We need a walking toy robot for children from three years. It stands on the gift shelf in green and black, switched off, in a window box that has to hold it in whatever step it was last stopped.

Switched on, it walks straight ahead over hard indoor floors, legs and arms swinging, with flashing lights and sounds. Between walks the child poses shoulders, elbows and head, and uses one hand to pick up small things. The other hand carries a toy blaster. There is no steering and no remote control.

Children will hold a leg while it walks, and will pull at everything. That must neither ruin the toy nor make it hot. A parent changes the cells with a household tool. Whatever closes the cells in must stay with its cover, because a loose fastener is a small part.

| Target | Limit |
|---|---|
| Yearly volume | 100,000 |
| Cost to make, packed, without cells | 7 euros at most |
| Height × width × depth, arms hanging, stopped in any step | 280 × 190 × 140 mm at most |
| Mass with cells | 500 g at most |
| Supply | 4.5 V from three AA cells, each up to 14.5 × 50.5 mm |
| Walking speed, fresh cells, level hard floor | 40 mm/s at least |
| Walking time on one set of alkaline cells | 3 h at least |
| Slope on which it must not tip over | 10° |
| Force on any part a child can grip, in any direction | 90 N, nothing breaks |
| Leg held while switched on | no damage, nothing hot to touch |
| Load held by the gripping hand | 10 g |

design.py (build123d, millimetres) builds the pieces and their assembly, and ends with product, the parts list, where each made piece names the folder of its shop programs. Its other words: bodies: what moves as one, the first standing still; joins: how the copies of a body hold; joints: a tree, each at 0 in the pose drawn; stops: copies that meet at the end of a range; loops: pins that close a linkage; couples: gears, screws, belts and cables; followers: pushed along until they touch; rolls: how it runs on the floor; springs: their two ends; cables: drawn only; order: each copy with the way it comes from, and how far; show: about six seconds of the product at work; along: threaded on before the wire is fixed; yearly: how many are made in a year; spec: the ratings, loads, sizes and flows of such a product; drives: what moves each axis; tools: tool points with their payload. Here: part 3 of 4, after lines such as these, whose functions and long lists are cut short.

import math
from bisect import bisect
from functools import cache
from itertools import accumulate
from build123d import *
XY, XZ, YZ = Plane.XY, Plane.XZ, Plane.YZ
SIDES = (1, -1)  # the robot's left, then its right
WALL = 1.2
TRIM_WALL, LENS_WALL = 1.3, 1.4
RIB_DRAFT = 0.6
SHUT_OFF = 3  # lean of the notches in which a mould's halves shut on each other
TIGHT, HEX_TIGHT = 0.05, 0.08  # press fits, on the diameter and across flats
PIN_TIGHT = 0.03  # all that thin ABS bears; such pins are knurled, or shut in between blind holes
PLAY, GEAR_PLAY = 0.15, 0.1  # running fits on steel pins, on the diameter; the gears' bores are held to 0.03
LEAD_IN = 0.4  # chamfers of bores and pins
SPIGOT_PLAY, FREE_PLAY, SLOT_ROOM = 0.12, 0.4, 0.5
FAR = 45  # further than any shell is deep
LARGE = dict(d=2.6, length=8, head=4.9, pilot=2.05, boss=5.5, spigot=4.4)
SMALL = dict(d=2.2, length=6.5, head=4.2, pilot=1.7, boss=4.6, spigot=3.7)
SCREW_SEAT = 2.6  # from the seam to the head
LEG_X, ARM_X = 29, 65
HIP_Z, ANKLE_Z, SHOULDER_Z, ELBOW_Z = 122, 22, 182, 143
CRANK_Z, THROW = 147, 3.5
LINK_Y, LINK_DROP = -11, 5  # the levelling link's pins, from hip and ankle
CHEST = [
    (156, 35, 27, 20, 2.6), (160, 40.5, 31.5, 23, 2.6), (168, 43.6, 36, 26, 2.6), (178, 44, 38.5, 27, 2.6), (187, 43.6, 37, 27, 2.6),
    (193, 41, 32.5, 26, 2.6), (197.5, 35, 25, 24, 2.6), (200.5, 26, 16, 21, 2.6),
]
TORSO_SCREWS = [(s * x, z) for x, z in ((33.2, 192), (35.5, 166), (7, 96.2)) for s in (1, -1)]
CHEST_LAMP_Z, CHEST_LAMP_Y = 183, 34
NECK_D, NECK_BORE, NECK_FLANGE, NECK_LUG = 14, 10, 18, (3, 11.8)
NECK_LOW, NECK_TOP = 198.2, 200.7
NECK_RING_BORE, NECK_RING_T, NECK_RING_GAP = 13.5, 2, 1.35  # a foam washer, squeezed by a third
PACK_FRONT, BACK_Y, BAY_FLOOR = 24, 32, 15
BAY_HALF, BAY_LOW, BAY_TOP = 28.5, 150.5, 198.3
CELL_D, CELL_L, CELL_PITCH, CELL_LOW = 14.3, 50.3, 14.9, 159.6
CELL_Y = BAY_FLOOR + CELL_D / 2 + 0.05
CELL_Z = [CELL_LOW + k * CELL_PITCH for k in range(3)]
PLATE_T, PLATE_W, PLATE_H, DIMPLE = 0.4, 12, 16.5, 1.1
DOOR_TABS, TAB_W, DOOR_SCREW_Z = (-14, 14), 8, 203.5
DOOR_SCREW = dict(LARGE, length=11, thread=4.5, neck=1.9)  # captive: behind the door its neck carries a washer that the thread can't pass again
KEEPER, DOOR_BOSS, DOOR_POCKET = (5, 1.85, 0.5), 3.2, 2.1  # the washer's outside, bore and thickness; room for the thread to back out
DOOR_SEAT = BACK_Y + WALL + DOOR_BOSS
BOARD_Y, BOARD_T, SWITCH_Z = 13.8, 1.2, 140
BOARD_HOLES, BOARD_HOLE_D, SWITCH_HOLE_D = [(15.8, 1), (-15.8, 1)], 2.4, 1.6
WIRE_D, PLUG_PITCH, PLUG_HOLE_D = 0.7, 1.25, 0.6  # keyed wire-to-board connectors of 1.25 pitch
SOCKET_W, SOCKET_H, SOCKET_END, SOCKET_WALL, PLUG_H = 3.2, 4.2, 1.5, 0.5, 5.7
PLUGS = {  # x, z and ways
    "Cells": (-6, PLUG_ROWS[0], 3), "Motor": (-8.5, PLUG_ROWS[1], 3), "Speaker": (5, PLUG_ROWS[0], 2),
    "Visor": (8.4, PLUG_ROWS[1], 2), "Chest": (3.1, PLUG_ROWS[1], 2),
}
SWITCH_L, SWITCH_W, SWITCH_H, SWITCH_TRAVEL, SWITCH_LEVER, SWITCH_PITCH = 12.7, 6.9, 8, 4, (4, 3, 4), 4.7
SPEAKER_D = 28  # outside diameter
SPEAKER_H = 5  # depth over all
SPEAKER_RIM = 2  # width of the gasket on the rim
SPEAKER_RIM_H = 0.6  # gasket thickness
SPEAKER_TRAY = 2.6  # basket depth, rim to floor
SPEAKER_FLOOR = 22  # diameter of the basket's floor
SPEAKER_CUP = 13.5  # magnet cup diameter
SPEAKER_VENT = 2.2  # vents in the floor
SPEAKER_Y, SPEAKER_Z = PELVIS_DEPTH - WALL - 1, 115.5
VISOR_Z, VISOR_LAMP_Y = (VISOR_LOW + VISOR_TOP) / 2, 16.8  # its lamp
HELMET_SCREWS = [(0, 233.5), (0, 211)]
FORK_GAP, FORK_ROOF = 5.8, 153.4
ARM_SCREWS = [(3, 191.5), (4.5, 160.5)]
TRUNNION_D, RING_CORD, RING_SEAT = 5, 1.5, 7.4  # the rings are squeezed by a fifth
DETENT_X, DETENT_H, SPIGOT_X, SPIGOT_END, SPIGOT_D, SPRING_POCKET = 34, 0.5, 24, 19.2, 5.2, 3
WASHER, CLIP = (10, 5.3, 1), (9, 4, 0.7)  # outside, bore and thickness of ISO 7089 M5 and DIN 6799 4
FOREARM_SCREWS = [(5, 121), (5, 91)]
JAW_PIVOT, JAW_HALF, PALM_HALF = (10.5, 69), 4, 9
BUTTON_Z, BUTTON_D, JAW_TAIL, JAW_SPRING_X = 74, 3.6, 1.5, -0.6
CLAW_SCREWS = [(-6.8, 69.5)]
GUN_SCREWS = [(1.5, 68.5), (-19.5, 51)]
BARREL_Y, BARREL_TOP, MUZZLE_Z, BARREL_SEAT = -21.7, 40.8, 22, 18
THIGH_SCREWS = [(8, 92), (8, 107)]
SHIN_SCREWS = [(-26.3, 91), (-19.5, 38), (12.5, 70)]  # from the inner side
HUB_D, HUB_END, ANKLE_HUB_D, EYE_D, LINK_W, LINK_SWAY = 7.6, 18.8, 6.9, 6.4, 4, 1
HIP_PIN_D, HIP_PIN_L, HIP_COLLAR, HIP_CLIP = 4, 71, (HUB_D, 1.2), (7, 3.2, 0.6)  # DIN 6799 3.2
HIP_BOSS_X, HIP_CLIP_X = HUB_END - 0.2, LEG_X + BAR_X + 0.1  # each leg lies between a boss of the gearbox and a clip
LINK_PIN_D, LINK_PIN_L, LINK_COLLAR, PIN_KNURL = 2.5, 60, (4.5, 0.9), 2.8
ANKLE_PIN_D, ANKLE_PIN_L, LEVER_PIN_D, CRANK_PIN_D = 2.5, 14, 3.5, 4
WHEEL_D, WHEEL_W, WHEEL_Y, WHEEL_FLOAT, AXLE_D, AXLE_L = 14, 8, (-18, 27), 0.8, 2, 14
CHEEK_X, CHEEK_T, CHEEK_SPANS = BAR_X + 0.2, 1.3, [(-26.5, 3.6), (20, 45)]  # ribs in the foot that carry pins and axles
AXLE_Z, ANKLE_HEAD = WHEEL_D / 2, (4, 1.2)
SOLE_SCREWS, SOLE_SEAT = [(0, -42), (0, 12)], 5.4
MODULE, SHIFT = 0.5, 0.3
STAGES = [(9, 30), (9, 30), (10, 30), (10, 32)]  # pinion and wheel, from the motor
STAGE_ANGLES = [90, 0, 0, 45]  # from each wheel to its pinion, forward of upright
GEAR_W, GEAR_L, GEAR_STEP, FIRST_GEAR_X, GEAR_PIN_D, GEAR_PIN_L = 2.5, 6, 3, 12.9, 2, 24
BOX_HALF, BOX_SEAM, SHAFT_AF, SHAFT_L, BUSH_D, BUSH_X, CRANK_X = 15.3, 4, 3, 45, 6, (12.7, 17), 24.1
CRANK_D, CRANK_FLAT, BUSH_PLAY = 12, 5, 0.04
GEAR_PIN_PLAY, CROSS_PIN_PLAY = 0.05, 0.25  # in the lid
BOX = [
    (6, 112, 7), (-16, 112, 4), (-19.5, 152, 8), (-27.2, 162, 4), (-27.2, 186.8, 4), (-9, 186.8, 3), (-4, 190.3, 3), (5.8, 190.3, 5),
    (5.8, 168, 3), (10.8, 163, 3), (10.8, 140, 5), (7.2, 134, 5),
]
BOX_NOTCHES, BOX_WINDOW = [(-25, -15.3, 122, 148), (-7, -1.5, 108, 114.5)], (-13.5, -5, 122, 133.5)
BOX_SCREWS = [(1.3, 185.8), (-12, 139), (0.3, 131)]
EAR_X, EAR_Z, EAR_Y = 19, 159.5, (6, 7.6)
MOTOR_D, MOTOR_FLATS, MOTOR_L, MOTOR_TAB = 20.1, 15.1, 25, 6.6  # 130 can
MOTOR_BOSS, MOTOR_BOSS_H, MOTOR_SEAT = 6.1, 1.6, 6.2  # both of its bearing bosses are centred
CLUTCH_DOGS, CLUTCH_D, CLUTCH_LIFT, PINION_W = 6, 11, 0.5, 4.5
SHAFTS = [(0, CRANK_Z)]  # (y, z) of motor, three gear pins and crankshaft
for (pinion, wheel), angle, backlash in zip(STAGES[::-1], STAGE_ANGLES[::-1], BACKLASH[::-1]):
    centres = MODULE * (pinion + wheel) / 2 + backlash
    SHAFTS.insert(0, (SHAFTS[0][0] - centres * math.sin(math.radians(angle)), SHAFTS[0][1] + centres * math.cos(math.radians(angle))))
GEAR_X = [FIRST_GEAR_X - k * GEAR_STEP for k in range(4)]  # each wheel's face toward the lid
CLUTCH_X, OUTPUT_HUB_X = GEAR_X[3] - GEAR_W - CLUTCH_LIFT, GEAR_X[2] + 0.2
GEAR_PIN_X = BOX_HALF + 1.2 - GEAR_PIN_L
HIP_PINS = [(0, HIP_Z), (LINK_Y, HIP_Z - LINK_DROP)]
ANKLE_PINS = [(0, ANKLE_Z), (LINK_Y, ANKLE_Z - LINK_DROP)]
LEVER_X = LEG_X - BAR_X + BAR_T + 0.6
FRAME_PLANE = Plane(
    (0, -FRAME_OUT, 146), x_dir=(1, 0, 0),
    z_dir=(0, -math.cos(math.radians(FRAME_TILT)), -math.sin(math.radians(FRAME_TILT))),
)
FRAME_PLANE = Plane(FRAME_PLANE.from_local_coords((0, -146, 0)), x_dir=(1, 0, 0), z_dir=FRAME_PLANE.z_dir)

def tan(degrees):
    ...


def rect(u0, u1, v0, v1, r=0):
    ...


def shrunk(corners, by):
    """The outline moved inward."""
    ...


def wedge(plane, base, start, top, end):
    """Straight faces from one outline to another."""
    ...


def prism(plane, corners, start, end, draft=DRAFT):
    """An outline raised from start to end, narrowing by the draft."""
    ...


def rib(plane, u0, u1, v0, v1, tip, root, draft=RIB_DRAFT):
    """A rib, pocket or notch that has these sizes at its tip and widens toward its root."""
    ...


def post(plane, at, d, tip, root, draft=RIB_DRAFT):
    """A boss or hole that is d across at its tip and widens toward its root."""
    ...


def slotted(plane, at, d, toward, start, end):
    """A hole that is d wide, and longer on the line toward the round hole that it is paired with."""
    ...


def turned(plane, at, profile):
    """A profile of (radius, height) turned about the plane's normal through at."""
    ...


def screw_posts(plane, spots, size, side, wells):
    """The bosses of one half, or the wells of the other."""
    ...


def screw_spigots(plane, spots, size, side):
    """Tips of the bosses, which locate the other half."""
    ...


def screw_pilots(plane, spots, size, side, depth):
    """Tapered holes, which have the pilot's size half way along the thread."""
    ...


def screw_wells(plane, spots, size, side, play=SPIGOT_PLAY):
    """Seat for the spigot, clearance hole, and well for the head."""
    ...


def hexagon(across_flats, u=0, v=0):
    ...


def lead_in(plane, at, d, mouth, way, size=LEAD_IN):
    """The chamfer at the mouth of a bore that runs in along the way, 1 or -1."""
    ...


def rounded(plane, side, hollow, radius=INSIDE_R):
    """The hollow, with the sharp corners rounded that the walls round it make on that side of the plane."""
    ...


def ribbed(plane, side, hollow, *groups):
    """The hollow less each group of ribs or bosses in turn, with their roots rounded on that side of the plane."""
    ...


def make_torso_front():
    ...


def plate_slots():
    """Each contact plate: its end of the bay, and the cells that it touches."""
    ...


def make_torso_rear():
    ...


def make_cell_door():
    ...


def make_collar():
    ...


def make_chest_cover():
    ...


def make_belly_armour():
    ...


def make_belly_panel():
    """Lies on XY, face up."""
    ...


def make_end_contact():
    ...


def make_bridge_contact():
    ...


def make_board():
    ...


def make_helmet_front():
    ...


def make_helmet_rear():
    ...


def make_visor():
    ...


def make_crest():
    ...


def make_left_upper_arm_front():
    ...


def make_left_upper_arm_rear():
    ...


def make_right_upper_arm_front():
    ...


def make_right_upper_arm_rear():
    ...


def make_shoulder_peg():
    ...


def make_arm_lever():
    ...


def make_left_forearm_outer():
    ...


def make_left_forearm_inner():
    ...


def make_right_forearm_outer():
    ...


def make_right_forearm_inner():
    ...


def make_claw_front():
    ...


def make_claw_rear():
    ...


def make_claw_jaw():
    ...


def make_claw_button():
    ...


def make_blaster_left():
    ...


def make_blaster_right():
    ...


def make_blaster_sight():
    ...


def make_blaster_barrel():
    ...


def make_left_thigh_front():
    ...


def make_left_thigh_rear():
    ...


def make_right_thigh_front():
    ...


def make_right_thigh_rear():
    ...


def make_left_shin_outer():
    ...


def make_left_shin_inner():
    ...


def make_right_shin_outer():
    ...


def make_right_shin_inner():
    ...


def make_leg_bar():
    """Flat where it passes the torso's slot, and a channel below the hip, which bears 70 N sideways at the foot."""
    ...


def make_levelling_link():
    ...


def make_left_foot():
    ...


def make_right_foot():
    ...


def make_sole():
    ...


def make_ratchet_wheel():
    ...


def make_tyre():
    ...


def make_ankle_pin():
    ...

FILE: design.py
def ankle_pin_profile():
    r, (head, high) = ANKLE_PIN_D / 2, ANKLE_HEAD
    return [
        (0, -ANKLE_PIN_L), (r - 0.3, -ANKLE_PIN_L), (r, 0.5 - ANKLE_PIN_L), (r, 0), (head / 2, 0), (head / 2, high - 0.3),
        (head / 2 - 0.3, high), (0, high),
    ]


def cross_pin_profile(d, length, collar, seat):
    """A chamfered pin with a collar, which stops on the gearbox tray at the seat."""
    r, end, (wide, thick) = d / 2, length / 2, collar
    rim = [(r, -seat - thick), (wide / 2 - 0.2, -seat - thick), (wide / 2, 0.2 - seat - thick), (wide / 2, -seat - 0.2), (wide / 2 - 0.2, -seat)]
    return [(0, -end), (r - LEAD_IN, -end), (r, LEAD_IN - end), *rim, (r, -seat), (r, end - LEAD_IN), (r - LEAD_IN, end), (0, end)]


def hip_pin_profile():
    return cross_pin_profile(HIP_PIN_D, HIP_PIN_L, HIP_COLLAR, HIP_BOSS_X - HIP_COLLAR[1])


def link_pin_profile():
    return cross_pin_profile(LINK_PIN_D, LINK_PIN_L, LINK_COLLAR, BOX_HALF)


def hip_grooves():
    """From and to, of the grooves for both clips."""
    return [sorted((s * HIP_CLIP_X, s * (HIP_CLIP_X + HIP_CLIP[2] + 0.05))) for s in SIDES]


def make_hip_pin():  # knurled where it sits in the gearbox tray
    with BuildPart() as pin:
        add(turned(XY, (0, 0), hip_pin_profile()))
        for low, top in hip_grooves():
            add(turned(XY, (0, 0), [(HIP_CLIP[1] / 2, low), (HIP_PIN_D, low), (HIP_PIN_D, top), (HIP_CLIP[1] / 2, top)]), mode=Mode.SUBTRACT)
    return pin.part


def make_link_pin():  # knurled where it sits in the gearbox tray
    with BuildPart() as pin:
        add(turned(XY, (0, 0), link_pin_profile()))
    return pin.part


# ---------------------------------------------------------------- gearbox

# Silicone grease goes on all teeth, gear pins and bushes, and on the clutch's dogs and the output gear's bore, before the lid; the shaft's ends stay dry
SEAM = YZ.offset(BOX_SEAM)
TRAY, LID = -1, 1


def cradle(grow=0):
    """The outline round the motor's can."""
    y, z = SHAFTS[0]
    return rect(y - MOTOR_FLATS / 2 - grow, y + MOTOR_FLATS / 2 + grow, z - MOTOR_D / 2 - grow, z + MOTOR_D / 2 + grow, 2.4 + grow)


@cache
def gearbox_form(side, inset=0):
    return prism(SEAM, shrunk(BOX, inset), -side * 0.3 * (inset > 0), side * (BOX_HALF - inset) - BOX_SEAM)


def gearbox_ear(side):
    """An ear with a slot for the screw that holds the gearbox in the torso."""
    ear = rib(YZ, EAR_Y[0], EAR_Y[1] - 0.08, EAR_Z - 3.4, EAR_Z + 3.4, side * (EAR_X + 3), side * (BOX_HALF - 0.5))
    return ear.cut(prism(
        XZ,
        [
            (side * (EAR_X - 1.25), EAR_Z - 1.2, 1.1), (side * (EAR_X - 1.25), EAR_Z + 1.2, 1.1), (side * 26, EAR_Z + 1.35, 0),
            (side * 26, EAR_Z - 1.35, 0),
        ],
        0, -10, 0,
    ))


def gearbox_bores(side):
    return [post(YZ, SHAFTS[4], BUSH_D + 0.2, side * 10, side * 20, 0)] + [
        post(YZ, at, d + (CROSS_PIN_PLAY if side == LID else -PIN_TIGHT), side * 8, side * 20, 0) for at, d in zip(HIP_PINS, (HIP_PIN_D, LINK_PIN_D))
    ]


def hip_boss(side):
    """Sits in the pelvis, and spaces the leg; on the tray, the pin's collar is its last part."""
    return post(YZ, HIP_PINS[0], HUB_D - 0.05, side * (HIP_BOSS_X - HIP_COLLAR[1] * (side == TRAY)), side * (BOX_HALF - 1))


def cross_pin_lead_ins(side):
    """Both pins come from the tray's side."""
    mouths = (HIP_COLLAR[1] - HIP_BOSS_X, -BOX_HALF) if side == TRAY else (BOX_HALF - WALL,) * 2
    return [lead_in(YZ, at, d + CROSS_PIN_PLAY * (side == LID), x, 1, 0.3) for at, d, x in zip(HIP_PINS, (HIP_PIN_D, LINK_PIN_D), mouths)]


def first_gear_room():
    return post(YZ, SHAFTS[1], MODULE * (STAGES[0][1] + 2) + 0.2, BOX_HALF, BOX_SEAM - 1, SHUT_OFF)


def motor_seat_bore():
    """Centres the motor's front boss, and widens round the pinion."""
    r, top = MOTOR_SEAT / 2, BOX_SEAM + MOTOR_BOSS_H + 0.1
    profile = [(0, BOX_SEAM - 1), (r + 0.3, BOX_SEAM - 1), (r + 0.3, BOX_SEAM), (r, BOX_SEAM + 0.3), (r, top), (r + 0.3, top + 0.3)]
    return turned(YZ, SHAFTS[0], profile + [(r + 0.42, BOX_HALF + 1), (0, BOX_HALF + 1)])


def gearbox_notches(side):
    """Open the box's rim below the gears."""
    floor = side * (BOX_HALF - 4) - BOX_SEAM
    front, under = (prism(SEAM, rect(*notch), floor, -side, -SHUT_OFF) for notch in BOX_NOTCHES)
    return [front & rib(SEAM, -FAR, BOX_NOTCHES[0][1], 0, CHEST[-1][0], floor, -side), under]  # the first spares the screw's boss behind it


def gearbox_windows(side):
    return [*gearbox_notches(side), prism(YZ, rect(*BOX_WINDOW, 2), side * 12, side * 20, 0)]


def motor_pocket():
    return prism(YZ, cradle(0.05), BOX_SEAM - MOTOR_L, BOX_SEAM + 1, -RIB_DRAFT)


def make_gearbox_tray():
    floor, pins = BOX_SEAM - MOTOR_L, SHAFTS[1:4]
    inside = screw_posts(SEAM, BOX_SCREWS, LARGE, TRAY, False) + [prism(YZ, cradle(WALL), BOX_SEAM - 5, -BOX_HALF, -RIB_DRAFT)]
    (top_y, top_z), (link_y, link_z) = BOX_SCREWS[0], HIP_PINS[1]
    # joins the top boss to its corner
    inside.append(prism(YZ, rect(top_y - 2.7, 12, top_z - 2.7, 196, 2.7), BOX_SEAM - 0.5, -BOX_HALF, -RIB_DRAFT))
    inside += [
        post(YZ, HIP_PINS[0], HIP_PIN_D + 3, -12, -BOX_HALF),
        prism(YZ, rect(-22, link_y + 2.7, 106, link_z + 2.7, 2.7), -10, -BOX_HALF, -RIB_DRAFT),
    ]
    y, z = SHAFTS[0]
    with BuildPart() as tray:
        add(gearbox_form(TRAY))
        add([  # motor cup, ear, bearing and hip boss
            prism(YZ, cradle(WALL), -BOX_HALF + 1, floor - WALL),
            gearbox_ear(TRAY),
            post(YZ, SHAFTS[4], BUSH_D + 3, 0.4 - BUSH_X[1], 1 - BOX_HALF),
            hip_boss(TRAY),
        ])
        add(gearbox_form(TRAY, WALL).cut(*inside), mode=Mode.SUBTRACT)
        add(
            [
                post(YZ, at, 4.2, x - GEAR_L - 0.2, 1 - BOX_HALF) for at, x in zip(pins, GEAR_X)
            ] + screw_spigots(SEAM, BOX_SCREWS, LARGE, TRAY)
        )
        holes = [
            post(YZ, at, GEAR_PIN_D - PIN_TIGHT, GEAR_PIN_X, 10, 0) for at in pins
        ] + [post(YZ, at, GEAR_PIN_D, GEAR_PIN_X + 2.8, 10) for at in pins]
        holes += [post(YZ, HIP_PINS[1], LINK_PIN_D, PIN_KNURL - BOX_HALF, -9, 2), *cross_pin_lead_ins(TRAY)]  # relief behind the knurl
        holes += [  # for the motor's rear bearing and tabs
            post(YZ, (y, z), MOTOR_SEAT, floor - 3, floor + 1, 0),
            lead_in(YZ, (y, z), MOTOR_SEAT, floor, -1, 0.3),
            *[
                prism(YZ, rect(y - 1.8, y + 1.8, z + s * (MOTOR_TAB - 1.2), z + s * (MOTOR_TAB + 1.2)), floor - 3, floor + 1, 0)
                for s in SIDES
            ],
        ]
        add(
            [motor_pocket(), *holes, *gearbox_bores(TRAY), *gearbox_windows(TRAY), *screw_pilots(SEAM, BOX_SCREWS, LARGE, TRAY, 16)],
            mode=Mode.SUBTRACT,
        )
    return tray.part


def make_gearbox_lid():
    pins = SHAFTS[1:4]
    corner_well, *wells = screw_posts(SEAM, BOX_SCREWS, LARGE, LID, True)
    # a sleeve, open toward the first gear, takes the motor's front boss and presses it home
    sleeve = post(YZ, SHAFTS[0], MOTOR_SEAT + 0.7 + 2 * WALL, BOX_SEAM, BOX_HALF).cut(first_gear_room())
    hollow = ribbed(SEAM, LID, rounded(SEAM, LID, gearbox_form(LID, WALL)), wells)
    inside = [corner_well, sleeve, post(YZ, pins[0], 5, GEAR_X[0] + 0.45, BOX_HALF)]
    inside += [post(YZ, (u, v - 3.6), 2.6, x + 0.2, BOX_HALF) for (u, v), x in zip(pins[1:], GEAR_X[1:])]  # keep the gears in their planes
    with BuildPart() as lid:
        add(gearbox_form(LID))
        add([
            gearbox_ear(LID),
            hip_boss(LID),
            post(YZ, SHAFTS[4], BUSH_D + 3, BUSH_X[1] - 0.4, BOX_HALF - 1),
            *[post(YZ, at, 4.6, BOX_HALF + 2.5, BOX_HALF - 1) for at in pins],
        ])
        add(hollow.cut(*inside), mode=Mode.SUBTRACT)
        add(
            [
                # the pin that bears most locates the lid; slots take the other two
                post(YZ, pins[2], GEAR_PIN_D + GEAR_PIN_PLAY, BOX_HALF + 1.4, 10, 0),
                *[slotted(YZ, at, GEAR_PIN_D + GEAR_PIN_PLAY, pins[2], BOX_HALF + 1.4, 10) for at in pins[:2]],
                motor_seat_bore(), *gearbox_bores(LID), *cross_pin_lead_ins(LID), *gearbox_windows(LID),
                *screw_wells(SEAM, BOX_SCREWS, LARGE, LID, FREE_PLAY),
            ],
            mode=Mode.SUBTRACT,
        )
    return lid.part

def teeth(count, shift, start, end):
    """Involute teeth of 20 degrees about X, with one tooth pointing up."""
    pitch = MODULE * count / 2
    base, tip, root = pitch * math.cos(math.radians(20)), pitch + MODULE * (1 + shift), pitch - MODULE * (1.25 - shift)
    involute = lambda r: math.tan(a := math.acos(min(base / r, 1))) - a
    half = lambda r: (math.pi / 2 + 2 * shift * tan(20)) / count + involute(pitch) - involute(r)
    spot = lambda r, a: Vector(start, -r * math.sin(a), r * math.cos(a))
    foot, edges = max(base, root), []
    for k in range(count):
        a, b = 2 * math.pi * k / count, 2 * math.pi * (k + 1) / count
        for s in (-1, 1):
            edges.append(Edge.make_three_point_arc(*[spot(r, a + s * half(r)) for r in (foot, (foot + tip) / 2, tip)]))
            edges += [Edge.make_line(spot(root, a + s * half(foot)), spot(foot, a + s * half(foot)))] if root < base else []
        edges += [
            Edge.make_line(spot(tip, a - half(tip)), spot(tip, a + half(tip))),
            Edge.make_line(spot(root, a + half(foot)), spot(root, b - half(foot))),
        ]
    return Solid.extrude(Face(Wire.combine(edges)[0]), (end - start, 0, 0))


def make_motor_pinion():
    with BuildPart() as pinion:
        add(teeth(STAGES[0][0], SHIFT, -PINION_W, 0.1))
        add(turned(YZ, (0, 0), [(0, -5), (1.45, -5), (1 - TIGHT / 2, -4.2), (1 - TIGHT / 2, 1), (0, 1)]), mode=Mode.SUBTRACT)
    return pinion.part


def compound_gear(wheel, pinion):
    with BuildPart() as gear:
        add(teeth(wheel, -SHIFT, -GEAR_W, 0))
        add([teeth(pinion, SHIFT, -GEAR_L, -GEAR_W), post(YZ, (0, 0), 3.6, 0.3, 0, 0)])
        add(post(YZ, (0, 0), GEAR_PIN_D + GEAR_PLAY, -10, 10, 0), mode=Mode.SUBTRACT)
    return gear.part


def make_first_gear():
    return compound_gear(STAGES[0][1], STAGES[1][0])


def make_middle_gear():
    return compound_gear(STAGES[1][1], STAGES[2][0])


def clutch_dogs(grow=0):
    """Ridges of 90 degrees on the plane x = 0."""
    foot, top = CLUTCH_LIFT + 0.35 + grow, CLUTCH_LIFT + grow
    ridge = prism(XY, [(-0.2, foot, 0), (-0.2, -foot, 0), (top, -0.15, 0), (top, 0.15, 0)], 2.8 - grow, CLUTCH_D / 2 - 0.3 + grow, 0)
    return [ridge.rotate(Axis.X, 360 * k / CLUTCH_DOGS) for k in range(CLUTCH_DOGS)]


def make_output_gear():
    """Turns and slides freely on the shaft's corners; a spring on its hub holds it on the clutch's dogs."""
    with BuildPart() as gear:
        add(teeth(STAGES[3][1], -SHIFT, 0, GEAR_W))
        add(post(YZ, (0, 0), 5.15, OUTPUT_HUB_X - CLUTCH_X, GEAR_W))
        add([post(YZ, (0, 0), 3.55, 0, 20, 0), *clutch_dogs(0.03)], mode=Mode.SUBTRACT)
    return gear.part


def make_clutch():
    sleeve = BUSH_X[0] + CLUTCH_X  # bears on the bush
    with BuildPart() as clutch:
        add(post(YZ, (0, 0), CLUTCH_D, -2, 0))
        add([post(YZ, (0, 0), 5.5, -sleeve, -1), *clutch_dogs()])
        add(prism(YZ, hexagon(SHAFT_AF + GEAR_PLAY), 0, -sleeve - 1, -RIB_DRAFT), mode=Mode.SUBTRACT)
    return clutch.part


def hexagon_lead_in(across_flats, mouth, way):
    return wedge(YZ, hexagon(across_flats + 2 * LEAD_IN + 0.2), mouth - way * 0.1, hexagon(across_flats - 0.2), mouth + way * (LEAD_IN + 0.1))


def make_bush():
    """Slides on the shaft until the clutch spring holds it against the crank."""
    inner, outer = BUSH_X
    with BuildPart() as bush:
        add(turned(
            YZ, (0, 0),
            [
                (0, inner), (4, inner), (4, BOX_HALF - WALL - 0.15), (BUSH_D / 2, BOX_HALF - WALL - 0.15), (BUSH_D / 2 - 0.03, outer - 0.3),
                (BUSH_D / 2 - 0.3, outer), (0, outer),
            ],
        ))
        add([prism(YZ, hexagon(SHAFT_AF + BUSH_PLAY), 0, 20, 0), hexagon_lead_in(SHAFT_AF + BUSH_PLAY, inner, 1)], mode=Mode.SUBTRACT)
    return bush.part


def make_crank():
    """Is pressed on to the floor of its bore. The flats of both cranks lie in one plane only when they are opposed, and so clock them in the press."""
    disc, r, tip = CRANK_X - 2.4, CRANK_PIN_D / 2, LEVER_X - 0.3
    pin = [(0, disc + 1), (r + 0.3, disc + 1), (r + 0.3, CRANK_X), (r, CRANK_X + 0.3), (r, tip - LEAD_IN), (r - LEAD_IN, tip), (0, tip)]
    with BuildPart() as crank:
        add(post(YZ, (0, 0), CRANK_D, disc, CRANK_X))
        add(prism(YZ, rect(CRANK_FLAT, CRANK_D, -CRANK_D, CRANK_D), disc - 1, CRANK_X + 1), mode=Mode.SUBTRACT)
        add([post(YZ, (0, 0), 7, BUSH_X[1], disc), turned(YZ, (0, THROW), pin)])
        add(prism(YZ, hexagon(SHAFT_AF - HEX_TIGHT), 0, SHAFT_L / 2, 0), mode=Mode.SUBTRACT)
        add(hexagon_lead_in(SHAFT_AF - HEX_TIGHT, BUSH_X[1], 1), mode=Mode.SUBTRACT)
    return crank.part


def crankshaft_profile():
    """The round that the hexagon is formed from, with a point at each end."""
    r, point, end = SHAFT_AF / math.sqrt(3) + 0.01, SHAFT_AF / 2 - 0.2, SHAFT_L / 2
    return [(0, -end), (point, -end), (r, LEAD_IN - end), (r, end - LEAD_IN), (point, end), (0, end)]


def make_crankshaft():
    with BuildPart() as shaft:
        add(turned(YZ, (0, 0), crankshaft_profile()) & prism(YZ, hexagon(SHAFT_AF), -SHAFT_L, SHAFT_L, 0))
    return shaft.part


# ---------------------------------------------------------------- springs and bought parts

SPRINGS = {  # wire, outside, active coils, free length, fitted length
    "Cell spring": (0.45, 4.7, 3, 8.5, 2 * (BAY_HALF - PLATE_T) - DIMPLE - CELL_L),
    "Clutch spring": (0.55, 5.1, 3, 8.3, BUSH_X[0] - OUTPUT_HUB_X),  # 8.6 N, 10.2 N lifted: slips at 0.085 to 0.105 N m
    "Shoulder spring": (0.7, 7.2, 4, 12, LEVER_X + SPRING_POCKET - SPIGOT_X),  # 11 N: lets go at about 0.075 N m
    "Claw spring": (0.4, 3.4, 8, 12, JAW_PIVOT[0] - JAW_TAIL - JAW_SPRING_X),  # 2.9 N shut, 5.6 N open
}


def tube(outside, bore, length):
    with BuildPart() as ring:
        with BuildSketch():
            Circle(outside / 2)
            Circle(bore / 2, mode=Mode.SUBTRACT)
        extrude(amount=length)
    return ring.part


def coil(name):
    wire, outside, _, _, fitted = SPRINGS[name]
    return tube(outside, outside - 2 * wire, fitted)


def make_cell_spring():
    return coil("Cell spring")


def make_clutch_spring():
    return coil("Clutch spring")


def make_shoulder_spring():
    return coil("Shoulder spring")


def make_claw_spring():
    return coil("Claw spring")


def make_shoulder_washer():
    return tube(*WASHER)


def make_clip(outside, groove, thickness):
    with BuildPart() as clip:
        add(tube(outside, groove, thickness))
        with Locations((outside / 2, 0, 0)):
            Box(outside, 0.85 * groove, outside, mode=Mode.SUBTRACT)
    return clip.part


def make_neck_ring():
    return tube(NECK_FLANGE, NECK_RING_BORE, NECK_RING_T)


def make_keeper_washer():
    return tube(*KEEPER)


def make_screw(size):
    """A pan-head thread-forming screw; a captive one has a neck and a short point."""
    d, length, r = size["d"], size["length"], size["head"] / 2
    shank = [(0.1 * d, -length), (d / 2, 0.8 * d - length), (d / 2, 0)]
    if "neck" in size:
        neck, end = size["neck"] / 2, size["thread"] - length
        shank = [(0.25 * d, -length), (d / 2, 0.3 * d - length), (d / 2, end), (neck, end), (neck, 0)]
    with BuildPart() as screw:
        add(turned(XY, (0, 0), [(0, -length), *shank, (r, 0), (r, 0.48 * d), (0.64 * d, 0.83 * d), (0, 0.83 * d)]))
        with Locations((0, 0, 0.83 * d)):
            Box(d, 0.5, 0.8 * d, mode=Mode.SUBTRACT)
            Box(0.5, d, 0.8 * d, mode=Mode.SUBTRACT)
    return screw.part


def make_dowel(length):
    with BuildPart() as pin:
        Cylinder(AXLE_D / 2, length, align=(Align.CENTER, Align.CENTER, Align.MIN))
        chamfer(pin.edges().filter_by(GeomType.CIRCLE), 0.2)
    return pin.part


def make_friction_ring():
    with BuildPart() as ring:
        Torus((TRUNNION_D + RING_CORD) / 2, RING_CORD / 2)
    return ring.part


def make_cell():
    r = CELL_D / 2
    with BuildPart() as cell:
        add(turned(
            XY, (0, 0),
            [(0, 0), (r - 0.4, 0), (r, 0.5), (r, CELL_L - 1.7), (r - 0.4, CELL_L - 1.2), (2.55, CELL_L - 1.2), (2.55, CELL_L), (0, CELL_L)],
        ))
    return cell.part


def make_led():
    with BuildPart() as led:
        Cylinder(1.9, 1, align=(Align.CENTER, Align.CENTER, Align.MIN))
        Cylinder(1.5, 3.66, align=(Align.CENTER, Align.CENTER, Align.MIN))
        with Locations((0, 0, 3.66)):
            Sphere(1.5)
        with Locations((1.25, 0, -2), (-1.25, 0, -2)):
            Box(0.5, 0.5, 4)
    return led.part


def make_motor():
    top = Align.CENTER, Align.CENTER, Align.MAX
    with BuildPart() as motor:
        for less, start, length in ((0, 0, MOTOR_L - 5), (1, 5 - MOTOR_L, 5)):  # can and end cap
            with BuildSketch(XY.offset(start)):
                Circle((MOTOR_D - less) / 2)
                Rectangle(MOTOR_D + 1, MOTOR_FLATS - less, mode=Mode.INTERSECT)
            extrude(amount=-length)
        fillet(motor.faces().sort_by(Axis.Z)[-1].edges(), 0.9)
        Cylinder(MOTOR_BOSS / 2, MOTOR_BOSS_H, align=(Align.CENTER, Align.CENTER, Align.MIN))
        Cylinder(1.02, 5.2, mode=Mode.SUBTRACT)
        with Locations((0, 0, -MOTOR_L)):
            Cylinder(MOTOR_BOSS / 2, 1.5, align=top)
        with Locations((-MOTOR_TAB, 0, -MOTOR_L), (MOTOR_TAB, 0, -MOTOR_L)):
            Box(0.4, 2, 3, align=top)
    return motor.part


def make_motor_shaft():
    with BuildPart() as shaft:
        with Locations((0, 0, -2.5)):
            Cylinder(1, 11.5, align=(Align.CENTER, Align.CENTER, Align.MIN))
        chamfer(shaft.edges().group_by(Axis.Z)[-1], 0.2)
    return shaft.part


def make_motor_capacitor():
    with BuildPart() as capacitor:
        with Locations((0, 0, -MOTOR_L - 3.2)):
            Cylinder(2.2, 2)
            Box(2 * MOTOR_TAB + 1, 0.5, 0.4)
    return capacitor.part


def make_speaker_basket():
    a, b, g = SPEAKER_D / 2 - SPEAKER_RIM - 0.8, SPEAKER_FLOOR / 2, -SPEAKER_RIM_H
    with BuildPart() as basket:
        with BuildSketch(Plane.XZ):  # 0.5 mm sheet, pressed to a tray with a flat rim
            with BuildLine():
                Polyline((0, -SPEAKER_TRAY), (b, -SPEAKER_TRAY), (a, g), (SPEAKER_D / 2, g), (SPEAKER_D / 2, g - 0.5), (a + 0.5, g - 0.5), (b + 0.4, -SPEAKER_TRAY - 0.5), (0, -SPEAKER_TRAY - 0.5), close=True)
            make_face()
        revolve(axis=Axis.Z)
        with PolarLocations((SPEAKER_CUP + SPEAKER_FLOOR) / 4, 6):
            Cylinder(SPEAKER_VENT / 2, 100, mode=Mode.SUBTRACT)
        with Locations((0, 0, -SPEAKER_H)):
            Cylinder(SPEAKER_CUP / 2, SPEAKER_H - SPEAKER_TRAY, align=(Align.CENTER, Align.CENTER, Align.MIN))  # the magnet in its cup
        fillet(basket.edges().group_by(Axis.Z)[0], 0.5)
    return basket.part


def make_speaker_cone():
    a, g, c = SPEAKER_D / 2 - SPEAKER_RIM, -SPEAKER_RIM_H, SPEAKER_CUP * 0.36
    roll, low = 0.07 * SPEAKER_D, -SPEAKER_TRAY + 0.6
    with BuildPart() as cone:
        with BuildSketch(Plane.XZ):  # rim, roll, cone and dome: one curve drawn twice, 0.25 mm apart
            with BuildLine():
                for up in (0, 0.25):
                    Line((a - 0.02, g + up), (a - 0.8, g + up))
                    ThreePointArc((a - 0.8, g + up), (a - 0.8 - roll / 2, g + up + 0.1 * roll), (a - 0.8 - roll, g + up))
                    Line((a - 0.8 - roll, g + up), (c, low + up))
                    ThreePointArc((c, low + up), (c / 2, low + up + 0.19 * c), (0, low + up + 0.25 * c))
                Line((a - 0.02, g), (a - 0.02, g + 0.25))
                Line((0, low + 0.25 * c), (0, low + 0.25 * c + 0.25))
            make_face()
        revolve(axis=Axis.Z)
    return cone.part


def make_speaker_gasket():
    with BuildPart() as gasket:
        Cylinder(SPEAKER_D / 2, SPEAKER_RIM_H, align=(Align.CENTER, Align.CENTER, Align.MAX))
        Cylinder(SPEAKER_D / 2 - SPEAKER_RIM, SPEAKER_RIM_H, align=(Align.CENTER, Align.CENTER, Align.MAX), mode=Mode.SUBTRACT)
    return gasket.part


def make_speaker_terminals():
    wide = (SPEAKER_FLOOR - SPEAKER_CUP) / 2 - 0.6
    with BuildPart() as terminals:
        with Locations((0, -(SPEAKER_FLOOR + SPEAKER_CUP) / 4, -SPEAKER_TRAY - 0.5)):
            Box(SPEAKER_CUP * 0.38, wide, 0.6, align=(Align.CENTER, Align.CENTER, Align.MAX))
        with Locations((-SPEAKER_CUP * 0.1, -(SPEAKER_FLOOR + SPEAKER_CUP) / 4, -SPEAKER_TRAY - 1.1), (SPEAKER_CUP * 0.1, -(SPEAKER_FLOOR + SPEAKER_CUP) / 4, -SPEAKER_TRAY - 1.1)):
            Cylinder(min(wide, SPEAKER_CUP * 0.2) * 0.4, 0.2, align=(Align.CENTER, Align.CENTER, Align.MAX))  # solder
    return terminals.part


def make_switch_body():
    with BuildPart() as body:
        Box(SWITCH_L, SWITCH_W, SWITCH_H, align=(Align.CENTER, Align.CENTER, Align.MIN))
        with Locations((0, 0, SWITCH_H)):
            Box(SWITCH_LEVER[0] + SWITCH_TRAVEL + 0.2, SWITCH_LEVER[1] + 0.2, 2, mode=Mode.SUBTRACT)
        with Locations(*[(k * SWITCH_PITCH, 0, -1.2) for k in (-1, 0, 1)]):
            Box(1.2, 0.4, 4)
    return body.part


def make_switch_lever():
    with BuildPart() as lever:
        with Locations((-SWITCH_TRAVEL / 2, 0, SWITCH_H - 0.95)):
            Box(SWITCH_LEVER[0], SWITCH_LEVER[1], SWITCH_LEVER[2] + 0.95, align=(Align.CENTER, Align.CENTER, Align.MIN))
    return lever.part


def plug_body(ways):
    """The part of a plug that lies in its socket, with the key on one side."""
    long, low = (ways - 1) * PLUG_PITCH + 2 * (SOCKET_END - SOCKET_WALL), (Align.CENTER, Align.CENTER, Align.MIN)
    with BuildPart() as body:
        with Locations((0, 0, 1)):
            Box(long, SOCKET_W - 2 * SOCKET_WALL, SOCKET_H, align=low)
        with Locations((0, SOCKET_W / 4, 2)):
            Box(1, SOCKET_W / 2, SOCKET_H - 1, align=low)
    return body.part


def make_socket(ways):
    hollow = plug_body(ways)
    with BuildPart() as socket:
        Box((ways - 1) * PLUG_PITCH + 2 * SOCKET_END, SOCKET_W, SOCKET_H, align=(Align.CENTER, Align.CENTER, Align.MIN))
        add(hollow, mode=Mode.SUBTRACT)
        with GridLocations(PLUG_PITCH, 0, ways, 1):
            Cylinder(0.22, BOARD_T + 0.7, align=(Align.CENTER, Align.CENTER, Align.MAX))
    return socket.part


def make_plug(ways):
    body = plug_body(ways)
    with BuildPart() as plug:
        add(body)
        with Locations((0, 0, PLUG_H)):
            Box((ways - 1) * PLUG_PITCH + 2 * SOCKET_END, SOCKET_W, 1, align=(Align.CENTER, Align.CENTER, Align.MAX))  # grip
            with GridLocations(PLUG_PITCH, 0, ways, 1):
                Box(0.9, 1.1, 2, mode=Mode.SUBTRACT)
    return plug.part


# ---------------------------------------------------------------- assembly

X, Y, Z = (1, 0, 0), (0, 1, 0), (0, 0, 1)
NX, NY, NZ = (-1, 0, 0), (0, -1, 0), (0, 0, -1)
HANDS = ("Left", "Right")


def facing(at, way, x_dir=None):
    """Stands a piece at a point, with its z along the way."""
    return Plane(at, x_dir=x_dir or (Y if way[0] else X), z_dir=way).location


def leg(s):
    return Pos(s * LEG_X, 0, 0)


def arm(s):
    return Pos(s * ARM_X, 0, 0)


def handed(s):
    """Turns a piece of the left side round for the right."""
    return Rot(0, 0, 90 - 90 * s)


GEAR_TURNS = [0]  # motor pinion to output gear, each turned into mesh with the next
for (pinion, wheel), angle in zip(STAGES[::-1], STAGE_ANGLES[::-1]):
    GEAR_TURNS.insert(0, angle + 180 - (180 - (angle - GEAR_TURNS[0]) * wheel) / pinion)
MOTOR_PLACE = facing((BOX_SEAM, *SHAFTS[0]), X, Z)
BOARD_PLACE = facing((0, BOARD_Y, SWITCH_Z), Y, NX)
SWITCH_PLACE = BOARD_PLACE * Pos(0, 0, BOARD_T)
SPEAKER_PLACE = facing((0, SPEAKER_Y, SPEAKER_Z), Y, NX)
PLUG_PLACES = {n: [facing((x, BOARD_Y, z), NY) for x, z, ways in PLUGS.values() if ways == n] for n in (3, 2)}
CELL_WAYS = (1, -1, 1)  # where each cell's plus end points
CELL_MINUS = BAY_HALF - PLATE_T - DIMPLE - CELL_L
CONTACT_PLACES = [facing((end * BAY_HALF, BAY_FLOOR, cells[0] if end < 0 else cells[-1]), (-end, 0, 0)) for end, cells in plate_slots()]

if __name__ == "__main__":
    large, small, dowel, gear_pin, led = make_screw(LARGE), make_screw(SMALL), make_dowel(AXLE_L), make_dowel(GEAR_PIN_L), make_led()
    end_contact, bridge_contact, cell, cell_spring = make_end_contact(), make_bridge_contact(), make_cell(), make_cell_spring()
    middle_gear, bush, crank, hip_clip = make_middle_gear(), make_bush(), make_crank(), make_clip(*HIP_CLIP)
    power_socket, power_plug, signal_socket, signal_plug = make_socket(3), make_plug(3), make_socket(2), make_plug(2)
    bar, link, sole, ratchet_wheel, tyre, ankle_pin = make_leg_bar(), make_levelling_link(), make_sole(), make_ratchet_wheel(), make_tyre(), make_ankle_pin()
    peg, lever, shoulder_spring, ring = make_shoulder_peg(), make_arm_lever(), make_shoulder_spring(), make_friction_ring()
    washer, clip = make_shoulder_washer(), make_clip(*CLIP)
    assembly = Compound(children=[
        Pos() * make_torso_front(),  # Torso front-1
        Pos() * make_torso_rear(),  # Torso rear-1
        *[facing((x, SCREW_SEAT, z), Y) * large for x, z in TORSO_SCREWS],  # Torso screw
        Pos() * make_collar(),  # Collar-1
        Pos() * make_chest_cover(),  # Chest cover-1
        Pos() * make_belly_armour(),  # Belly armour-1
        FRAME_PLANE.location * Pos(0, 0, -2 * TRIM_WALL - 0.02) * make_belly_panel(),  # Belly panel-1
        facing((0, 1 - CHEST_LAMP_Y, CHEST_LAMP_Z), NY) * led,  # Chest LED-1
        Pos() * make_cell_door(),  # Cell door-1
        facing((0, DOOR_SEAT, DOOR_SCREW_Z), Y) * make_screw(DOOR_SCREW),  # Door screw-1
        facing((0, BACK_Y - DOOR_POCKET, DOOR_SCREW_Z), Y) * make_keeper_washer(),  # Keeper washer-1
        *[place * end_contact for place in CONTACT_PLACES[:2]],  # End contact
        *[place * bridge_contact for place in CONTACT_PLACES[2:]],  # Bridge contact
        *[facing((-s * (BAY_HALF - PLATE_T), CELL_Y, z), (s, 0, 0)) * cell_spring for s, z in zip(CELL_WAYS, CELL_Z)],  # Cell spring
        *[facing((s * CELL_MINUS, CELL_Y, z), (s, 0, 0)) * cell for s, z in zip(CELL_WAYS, CELL_Z)],  # Cell
        BOARD_PLACE * make_board(),  # Board-1
        *[facing((x, BOARD_Y, SWITCH_Z + z), NY) * small for x, z in BOARD_HOLES],  # Board screw
        *[place * power_socket for place in PLUG_PLACES[3]],  # Power socket
        *[place * power_plug for place in PLUG_PLACES[3]],  # Power plug
        *[place * signal_socket for place in PLUG_PLACES[2]],  # Signal socket
        *[place * signal_plug for place in PLUG_PLACES[2]],  # Signal plug
        SWITCH_PLACE * make_switch_body(),  # Switch body-1
        SWITCH_PLACE * make_switch_lever(),  # Switch lever-1
        SPEAKER_PLACE * make_speaker_basket(),  # Speaker basket-1
        SPEAKER_PLACE * make_speaker_cone(),  # Speaker cone-1
        SPEAKER_PLACE * make_speaker_gasket(),  # Speaker gasket-1
        SPEAKER_PLACE * make_speaker_terminals(),  # Speaker terminals-1
        Pos() * make_gearbox_tray(),  # Gearbox tray-1
        Pos() * make_gearbox_lid(),  # Gearbox lid-1
        *[facing((BOX_SEAM + SCREW_SEAT, y, z), X) * large for y, z in BOX_SCREWS],  # Gearbox screw
        *[facing((s * EAR_X, EAR_Y[0] - 0.03, EAR_Z), NY) * small for s in SIDES],  # Ear screw
        MOTOR_PLACE * make_motor(),  # Motor-1
        MOTOR_PLACE * make_motor_shaft(),  # Motor shaft-1
        MOTOR_PLACE * make_motor_capacitor(),  # Motor capacitor-1
        Pos(GEAR_X[0], *SHAFTS[0]) * Rot(GEAR_TURNS[0], 0, 0) * make_motor_pinion(),  # Motor pinion-1
        Pos(GEAR_X[0], *SHAFTS[1]) * Rot(GEAR_TURNS[1], 0, 0) * make_first_gear(),  # First gear-1
        *[Pos(GEAR_X[k - 1], *SHAFTS[k]) * Rot(GEAR_TURNS[k], 0, 0) * middle_gear for k in (2, 3)],  # Middle gear
        *[facing((GEAR_PIN_X, *at), X) * gear_pin for at in SHAFTS[1:4]],  # Gear pin
        Pos(CLUTCH_X, *SHAFTS[4]) * make_output_gear(),  # Output gear-1
        Pos(CLUTCH_X, *SHAFTS[4]) * make_clutch(),  # Clutch-1
        facing((OUTPUT_HUB_X, *SHAFTS[4]), X) * make_clutch_spring(),  # Clutch spring-1
        Pos(0, *SHAFTS[4]) * make_crankshaft(),  # Crankshaft-1
        *[Pos(0, *SHAFTS[4]) * handed(s) * bush for s in SIDES],  # Bush
        *[Pos(0, *SHAFTS[4]) * Rot(0, 90 - 90 * s, 0) * crank for s in SIDES],  # Crank
        facing((0, *HIP_PINS[0]), X) * make_hip_pin(),  # Hip pin-1
        facing((0, *HIP_PINS[1]), X) * make_link_pin(),  # Link pin-1
        *[facing((s * HIP_CLIP_X, *HIP_PINS[0]), (s, 0, 0), NY) * hip_clip for s in SIDES],  # Hip clip
        *[leg(s) * handed(s) * bar for s in SIDES],  # Leg bar
        *[leg(s) * Pos(0, LINK_Y, 0) * handed(s) * link for s in SIDES],  # Levelling link
        leg(1) * make_left_thigh_front(),  # Left thigh front-1
        leg(1) * make_left_thigh_rear(),  # Left thigh rear-1
        leg(-1) * make_right_thigh_front(),  # Right thigh front-1
        leg(-1) * make_right_thigh_rear(),  # Right thigh rear-1
        *[facing((s * (LEG_X + x), SCREW_SEAT, z), Y) * small for s in SIDES for x, z in THIGH_SCREWS],  # Thigh screw
        leg(1) * make_left_shin_outer(),  # Left shin outer-1
        leg(1) * make_left_shin_inner(),  # Left shin inner-1
        leg(-1) * make_right_shin_outer(),  # Right shin outer-1
        leg(-1) * make_right_shin_inner(),  # Right shin inner-1
        *[facing((s * (LEG_X - SCREW_SEAT), y, z), (-s, 0, 0)) * small for s in SIDES for y, z in SHIN_SCREWS],  # Shin screw
        leg(1) * make_left_foot(),  # Left foot-1
        leg(-1) * make_right_foot(),  # Right foot-1
        *[leg(s) * sole for s in SIDES],  # Sole
        *[facing((s * LEG_X + x, y, SOLE_SEAT - 1.5), NZ) * small for s in SIDES for x, y in SOLE_SCREWS],  # Sole screw
        *[facing((s * (LEG_X + CHEEK_X + CHEEK_T + 0.6), *at), (s, 0, 0)) * ankle_pin for s in SIDES for at in ANKLE_PINS],  # Ankle pin
        *[Pos(s * LEG_X, y, AXLE_Z) * handed(s) * ratchet_wheel for s in SIDES for y in WHEEL_Y],  # Ratchet wheel
        *[Pos(s * LEG_X, y, AXLE_Z) * handed(s) * tyre for s in SIDES for y in WHEEL_Y],  # Tyre
        *[facing((s * LEG_X - AXLE_L / 2, y, AXLE_Z), X) * dowel for s in SIDES for y in WHEEL_Y],  # Axle
        *[Pos(0, 0, SHOULDER_Z) * Rot(0, 90 - 90 * s, 0) * peg for s in SIDES],  # Shoulder peg
        *[Pos(0, 0, SHOULDER_Z) * handed(s) * lever for s in SIDES],  # Arm lever
        *[facing((s * SPIGOT_X, 0, SHOULDER_Z), (s, 0, 0)) * shoulder_spring for s in SIDES],  # Shoulder spring
        *[facing((s * SPIGOT_X, 0, SHOULDER_Z), (-s, 0, 0)) * washer for s in SIDES],  # Shoulder washer
        *[facing((s * (SPIGOT_X - WASHER[2]), 0, SHOULDER_Z), (-s, 0, 0), NY) * clip for s in SIDES],  # Shoulder clip
        arm(1) * make_left_upper_arm_front(),  # Left upper arm front-1
        arm(1) * make_left_upper_arm_rear(),  # Left upper arm rear-1
        arm(-1) * make_right_upper_arm_front(),  # Right upper arm front-1
        arm(-1) * make_right_upper_arm_rear(),  # Right upper arm rear-1
        *[facing((s * (ARM_X + x), SCREW_SEAT, z), Y) * small for s in SIDES for x, z in ARM_SCREWS],  # Upper arm screw
        *[facing((s * ARM_X + k * (FORK_GAP + RING_CORD / 2), 0, ELBOW_Z), X) * ring for s in SIDES for k in (1, -1)],  # Friction ring
        arm(1) * make_left_forearm_outer(),  # Left forearm outer-1
        arm(1) * make_left_forearm_inner(),  # Left forearm inner-1
        arm(-1) * make_right_forearm_outer(),  # Right forearm outer-1
        arm(-1) * make_right_forearm_inner(),  # Right forearm inner-1
        *[facing((s * (ARM_X - SCREW_SEAT), y, z), (-s, 0, 0)) * small for s in SIDES for y, z in FOREARM_SCREWS],  # Forearm screw
        arm(1) * make_claw_front(),  # Claw front-1
        arm(1) * make_claw_rear(),  # Claw rear-1
        arm(1) * make_claw_jaw(),  # Claw jaw-1
        Pos(ARM_X, 0, BUTTON_Z) * make_claw_button(),  # Claw button-1
        facing((ARM_X + JAW_SPRING_X, 0, BUTTON_Z), X) * make_claw_spring(),  # Claw spring-1
        facing((ARM_X + JAW_PIVOT[0], -AXLE_L / 2, JAW_PIVOT[1]), Y) * dowel,  # Claw pin-1
        *[facing((ARM_X + x, SCREW_SEAT, z), Y) * small for x, z in CLAW_SCREWS],  # Claw screw
        arm(-1) * make_blaster_left(),  # Blaster left-1
        arm(-1) * make_blaster_right(),  # Blaster right-1
        arm(-1) * make_blaster_sight(),  # Blaster sight-1
        Pos(-ARM_X, BARREL_Y, 0) * make_blaster_barrel(),  # Blaster barrel-1
        *[facing((SCREW_SEAT - ARM_X, y, z), X) * small for y, z in GUN_SCREWS],  # Blaster screw
        Pos() * make_helmet_front(),  # Helmet front-1
        Pos() * make_helmet_rear(),  # Helmet rear-1
        Pos(0, 0, NECK_LOW - (NECK_RING_GAP + NECK_RING_T) / 2) * make_neck_ring(),  # Neck ring-1
        Pos() * make_crest(),  # Crest-1
        Pos() * make_visor(),  # Visor-1
        facing((0, 1 - VISOR_LAMP_Y, VISOR_Z), NY) * led,  # Visor LED-1
        *[facing((x, SCREW_SEAT, z), Y) * small for x, z in HELMET_SCREWS],  # Helmet screw
    ])


# ---------------------------------------------------------------- product

GREEN, BLACK, SILVER, WHITE = "#6fd214 plastic", "#17171a plastic", "#c9ccd0 paint", "#f0efe8 plastic"
SMOKE = "#2b2730 plastic"  # tinted, so that the lamps shine through
MOTOR = "small brushed DC motor 130, 6 V, 12500 rpm"
SPEAKER = "small loudspeaker 28 x 5, 8 ohm, 0.5 W"
CONNECTOR = f"keyed wire-to-board connector, {PLUG_PITCH} mm pitch, 1 A"
SWITCH = "slide switch SPDT, 12.7 x 6.9, 4 mm travel, lever 4"


def made(material, finish, *names, **more):
    return {name: {"folder": name.lower().replace(" ", "_"), "material": material, "finish": finish, **more} for name in names}


def bought(what, *names, **more):
    return {name: {"bought": what, **more} for name in names}


def pairs(*names):
    return [f"{hand} {name}" for hand in HANDS for name in names]


def copies(name, first, last):
    return [f"{name}-{k}" for k in range(first, last + 1)]


def of_side(name, k, each=1):
    """The copies on the left (k = 0) or right (k = 1)."""
    return copies(name, k * each + 1, (k + 1) * each)


def put(names, way=None, travel=40, **more):
    names = [names] if isinstance(names, str) else names
    return {
        "put": [n if n[0] == "@" or n[-1].isdigit() else n + "-1" for n in names],
        **({"from": way, "travel": travel} if way else {}),
        **more,
    }


def group(name, *steps):
    return {"group": name, "steps": list(steps)}


pieces = {
    **made(
        "ABS", BLACK, "Torso front", "Torso rear", "Cell door", "Belly panel", "Helmet front", "Helmet rear",
        *pairs("forearm outer", "forearm inner"), "Levelling link",
    ),
    **made("PA6-GF30", BLACK, "Leg bar"),
    **made(
        "ABS", GREEN, "Collar", "Belly armour", "Crest",
        *pairs("upper arm front", "upper arm rear", "thigh front", "thigh rear", "foot"),
        "Sole",
    ),
    **made("ABS", GREEN, "Claw front", "Claw rear", "Claw jaw", "Claw button", "Blaster left", "Blaster right"),
    **made("ABS", SILVER, *pairs("shin outer", "shin inner"), "Blaster sight", "Blaster barrel"),
    **made("ABS", "#55575c plastic", "Gearbox tray", "Gearbox lid"),
    **made("PC", SMOKE, "Chest cover", "Visor"),
    **made("acetal (POM)", WHITE, "Motor pinion", "First gear", "Middle gear", "Output gear", "Clutch", "Bush", "Crank", "Arm lever"),
    **made("acetal (POM)", BLACK, "Shoulder peg", "Ratchet wheel"),
    **made("TPE", "black rubber", "Tyre"),
    **made("bolt steel 23MnB4", "nickel", "Crankshaft"),
    **made("bolt steel 23MnB4", "blackened steel", "Hip pin"),
    **made("cold-heading steel C10C", "blackened steel", "Link pin"),
    **made("cold-heading steel C10C", "nickel", "Ankle pin"),
    **made("steel DC01", "nickel", "End contact", "Bridge contact"),
    **made("spring steel", "steel", "Clutch spring", "Shoulder spring", "Claw spring"),
    **made("spring steel", "nickel", "Cell spring"),
    **made("FR4", "green", "Board"),
    **bought("TAPPING 2.6x8", "Torso screw", "Gearbox screw"),
    **bought(
        "captive pan-head thread-forming screw {d} x {length}, necked to {neck}".format(**DOOR_SCREW), "Door screw",
        material="steel", finish="zinc steel", grams=0.55,
        threads=[{
            "male": True, "d": LARGE["d"], "pitch": -1.1,
            "from": (0, 0, DOOR_SCREW["thread"] - DOOR_SCREW["length"]), "to": (0, 0, -DOOR_SCREW["length"]),
        }],
    ),
    **bought(
        "TAPPING 2.2x6.5",
        *[f"{where} screw" for where in ("Board", "Ear", "Thigh", "Shin", "Sole", "Upper arm", "Forearm", "Claw", "Blaster", "Helmet")],
    ),
    **bought(f"ISO2338 2x{AXLE_L}", "Axle", "Claw pin"),
    **bought(f"ISO2338 2x{GEAR_PIN_L}", "Gear pin"),
    **bought(f"ORING {TRUNNION_D}x{RING_CORD}", "Friction ring"),
    **bought(
        f"foam washer {NECK_RING_BORE} x {NECK_FLANGE} x {NECK_RING_T}",
        "Neck ring", material="foam", finish="black rubber", grams=0.03,
    ),
    **bought("CELL AA", "Cell", grams=23),
    **bought("LED 3", "Chest LED", "Visor LED"),
    **bought("ISO7089 M5", "Shoulder washer"),
    **bought(f"DIN6799 {CLIP[1]}", "Shoulder clip"),
    **bought(f"DIN6799 {HIP_CLIP[1]}", "Hip clip"),
    **bought(
        "nylon retaining washer for 2.6 screws, {} x {} x {}".format(*KEEPER), "Keeper washer",
        material="PA6", finish="white plastic", grams=0.01, flexible=True,
    ),
    **bought(f"{CONNECTOR}, 3-way header", "Power socket", material="PA6 with tinned brass pins", finish=WHITE, grams=0.09),
    **bought(f"{CONNECTOR}, 3-way crimp housing", "Power plug", material="PA6", finish=WHITE, grams=0.06),
    **bought(f"{CONNECTOR}, 2-way header", "Signal socket", material="PA6 with tinned brass pins", finish=WHITE, grams=0.07),
    **bought(f"{CONNECTOR}, 2-way crimp housing", "Signal plug", material="PA6", finish=WHITE, grams=0.04),
    **bought(MOTOR, "Motor", material="steel", finish="zinc steel", grams=16.6),
    **bought(MOTOR, "Motor shaft", material="steel", finish="steel", grams=0.27),
    **bought(
        "ceramic capacitor 100 nF 50 V, tinned leads", "Motor capacitor", material="tinned copper", finish="#c98a2b plastic", grams=0.1,
    ),
    **bought(SPEAKER, "Speaker basket", material="zinc steel", finish="zinc steel", grams=5.2),
    **bought(SPEAKER, "Speaker cone", material="paper or polyester film", finish="black", grams=0.16, flexible=True),
    **bought(SPEAKER, "Speaker gasket", material="grey board", finish="grey", grams=0.08),
    **bought(SPEAKER, "Speaker terminals", material="epoxy board with solder pads", finish="green", grams=0.03),
    **bought(SWITCH, "Switch body", material="zinc steel", finish="zinc steel", grams=1.54),
    **bought(SWITCH, "Switch lever", material="pom", finish="black plastic", grams=0.3),
}

bodies = {
    "torso": ["Torso front-1"],
    "rotor": ["Motor shaft-1", "Motor pinion-1"],
    "first gear": ["First gear-1"],
    "second gear": ["Middle gear-1"],
    "third gear": ["Middle gear-2"],
    "crankshaft": ["Crankshaft-1", "Clutch-1", "Clutch spring-1", *copies("Bush", 1, 2), *copies("Crank", 1, 2)],
    "output gear": ["Output gear-1"],
    "head": ["Helmet front-1", "Helmet rear-1", "Neck ring-1", "Crest-1", "Visor-1", "Visor LED-1", *copies("Helmet screw", 1, 2)],
    "jaw": ["Claw jaw-1"],
    "button": ["Claw button-1"],
    "switch": ["Switch lever-1"],
}
held = [
    ["Claw front-1", "Claw rear-1", "Claw pin-1", "Claw screw-1", "Claw spring-1"],
    ["Blaster left-1", "Blaster right-1", "Blaster sight-1", "Blaster barrel-1", *copies("Blaster screw", 1, 2)],
]


def hinge(name, on, moves, at, axis=X, **more):
    return {"name": name, "type": "hinge", "on": on, "moves": moves, "at": at, "axis": axis, **more}


def slide(name, on, moves, at, axis, travel, **more):
    return {"name": name, "type": "slide", "on": on, "moves": moves, "at": at, "axis": axis, "range": [0, travel], **more}


train = ["rotor", "first gear", "second gear", "third gear"]
joints = [hinge("crank", "torso", "crankshaft", (0, *SHAFTS[4]))] + [
    hinge(name, "torso", name, (x, *at)) for name, x, at in zip(train, (BOX_SEAM, *GEAR_X), SHAFTS)
]
meshing = ["Motor pinion-1", "First gear-1", "Middle gear-1", "Middle gear-2", "Output gear-1"]
couples = [
    {"follows": train[k], "drive": (train + ["crank"])[k + 1], "ratio": -STAGES[k][1] / STAGES[k][0], "between": meshing[k : k + 2]}
    for k in (3, 2, 1, 0)
]
joins = [["Motor pinion-1", "Motor shaft-1", "press"], ["Claw pin-1", "Claw front-1", "press"]]
joins += [[name, "Crankshaft-1", "press"] for name in copies("Crank", 1, 2)]
joins += [[name, "Gearbox tray-1", "press"] for name in copies("Gear pin", 1, 3) + ["Hip pin-1", "Link pin-1"]]

joins += [["Keeper washer-1", "Door screw-1", "press"], ["Switch body-1", "Board-1", "solder"], ["Motor capacitor-1", "Motor-1", "solder"]]
sockets = copies("Power socket", 1, 2) + copies("Signal socket", 1, 3)
plugs = {name: socket.replace("socket", "plug") for name, socket in zip(PLUGS, sockets)}
joins += [[socket, "Board-1", "solder"] for socket in sockets] + [[plug, socket, "press"] for plug, socket in zip(plugs.values(), sockets)]
glued = [
    (trim, "Torso front") for trim in ("Collar", "Chest cover", "Belly armour")
] + [("Crest", "Helmet front"), ("Speaker gasket", "Torso rear")]
glued += [
    ("Blaster barrel", "Blaster left"), ("Blaster barrel", "Blaster right"), ("Chest LED", "Chest cover"), ("Visor LED", "Visor"),
]
joins += [[a + "-1", b + "-1", "glue"] for a, b in glued]
joins += [[f"Cell spring-{k + 1}", plate, "solder"] for k, plate in enumerate(("End contact-1", "Bridge contact-1", "Bridge contact-2"))]
# Nibs wedge the plates in their slots, and barbs bite into the ends.
joins += [[plate, "Torso rear-1", "press"] for plate in copies("End contact", 1, 2) + copies("Bridge contact", 1, 2)]
loops, stops, wheels, leg_order, hip_order, arm_order = [], [], [], [], [], []
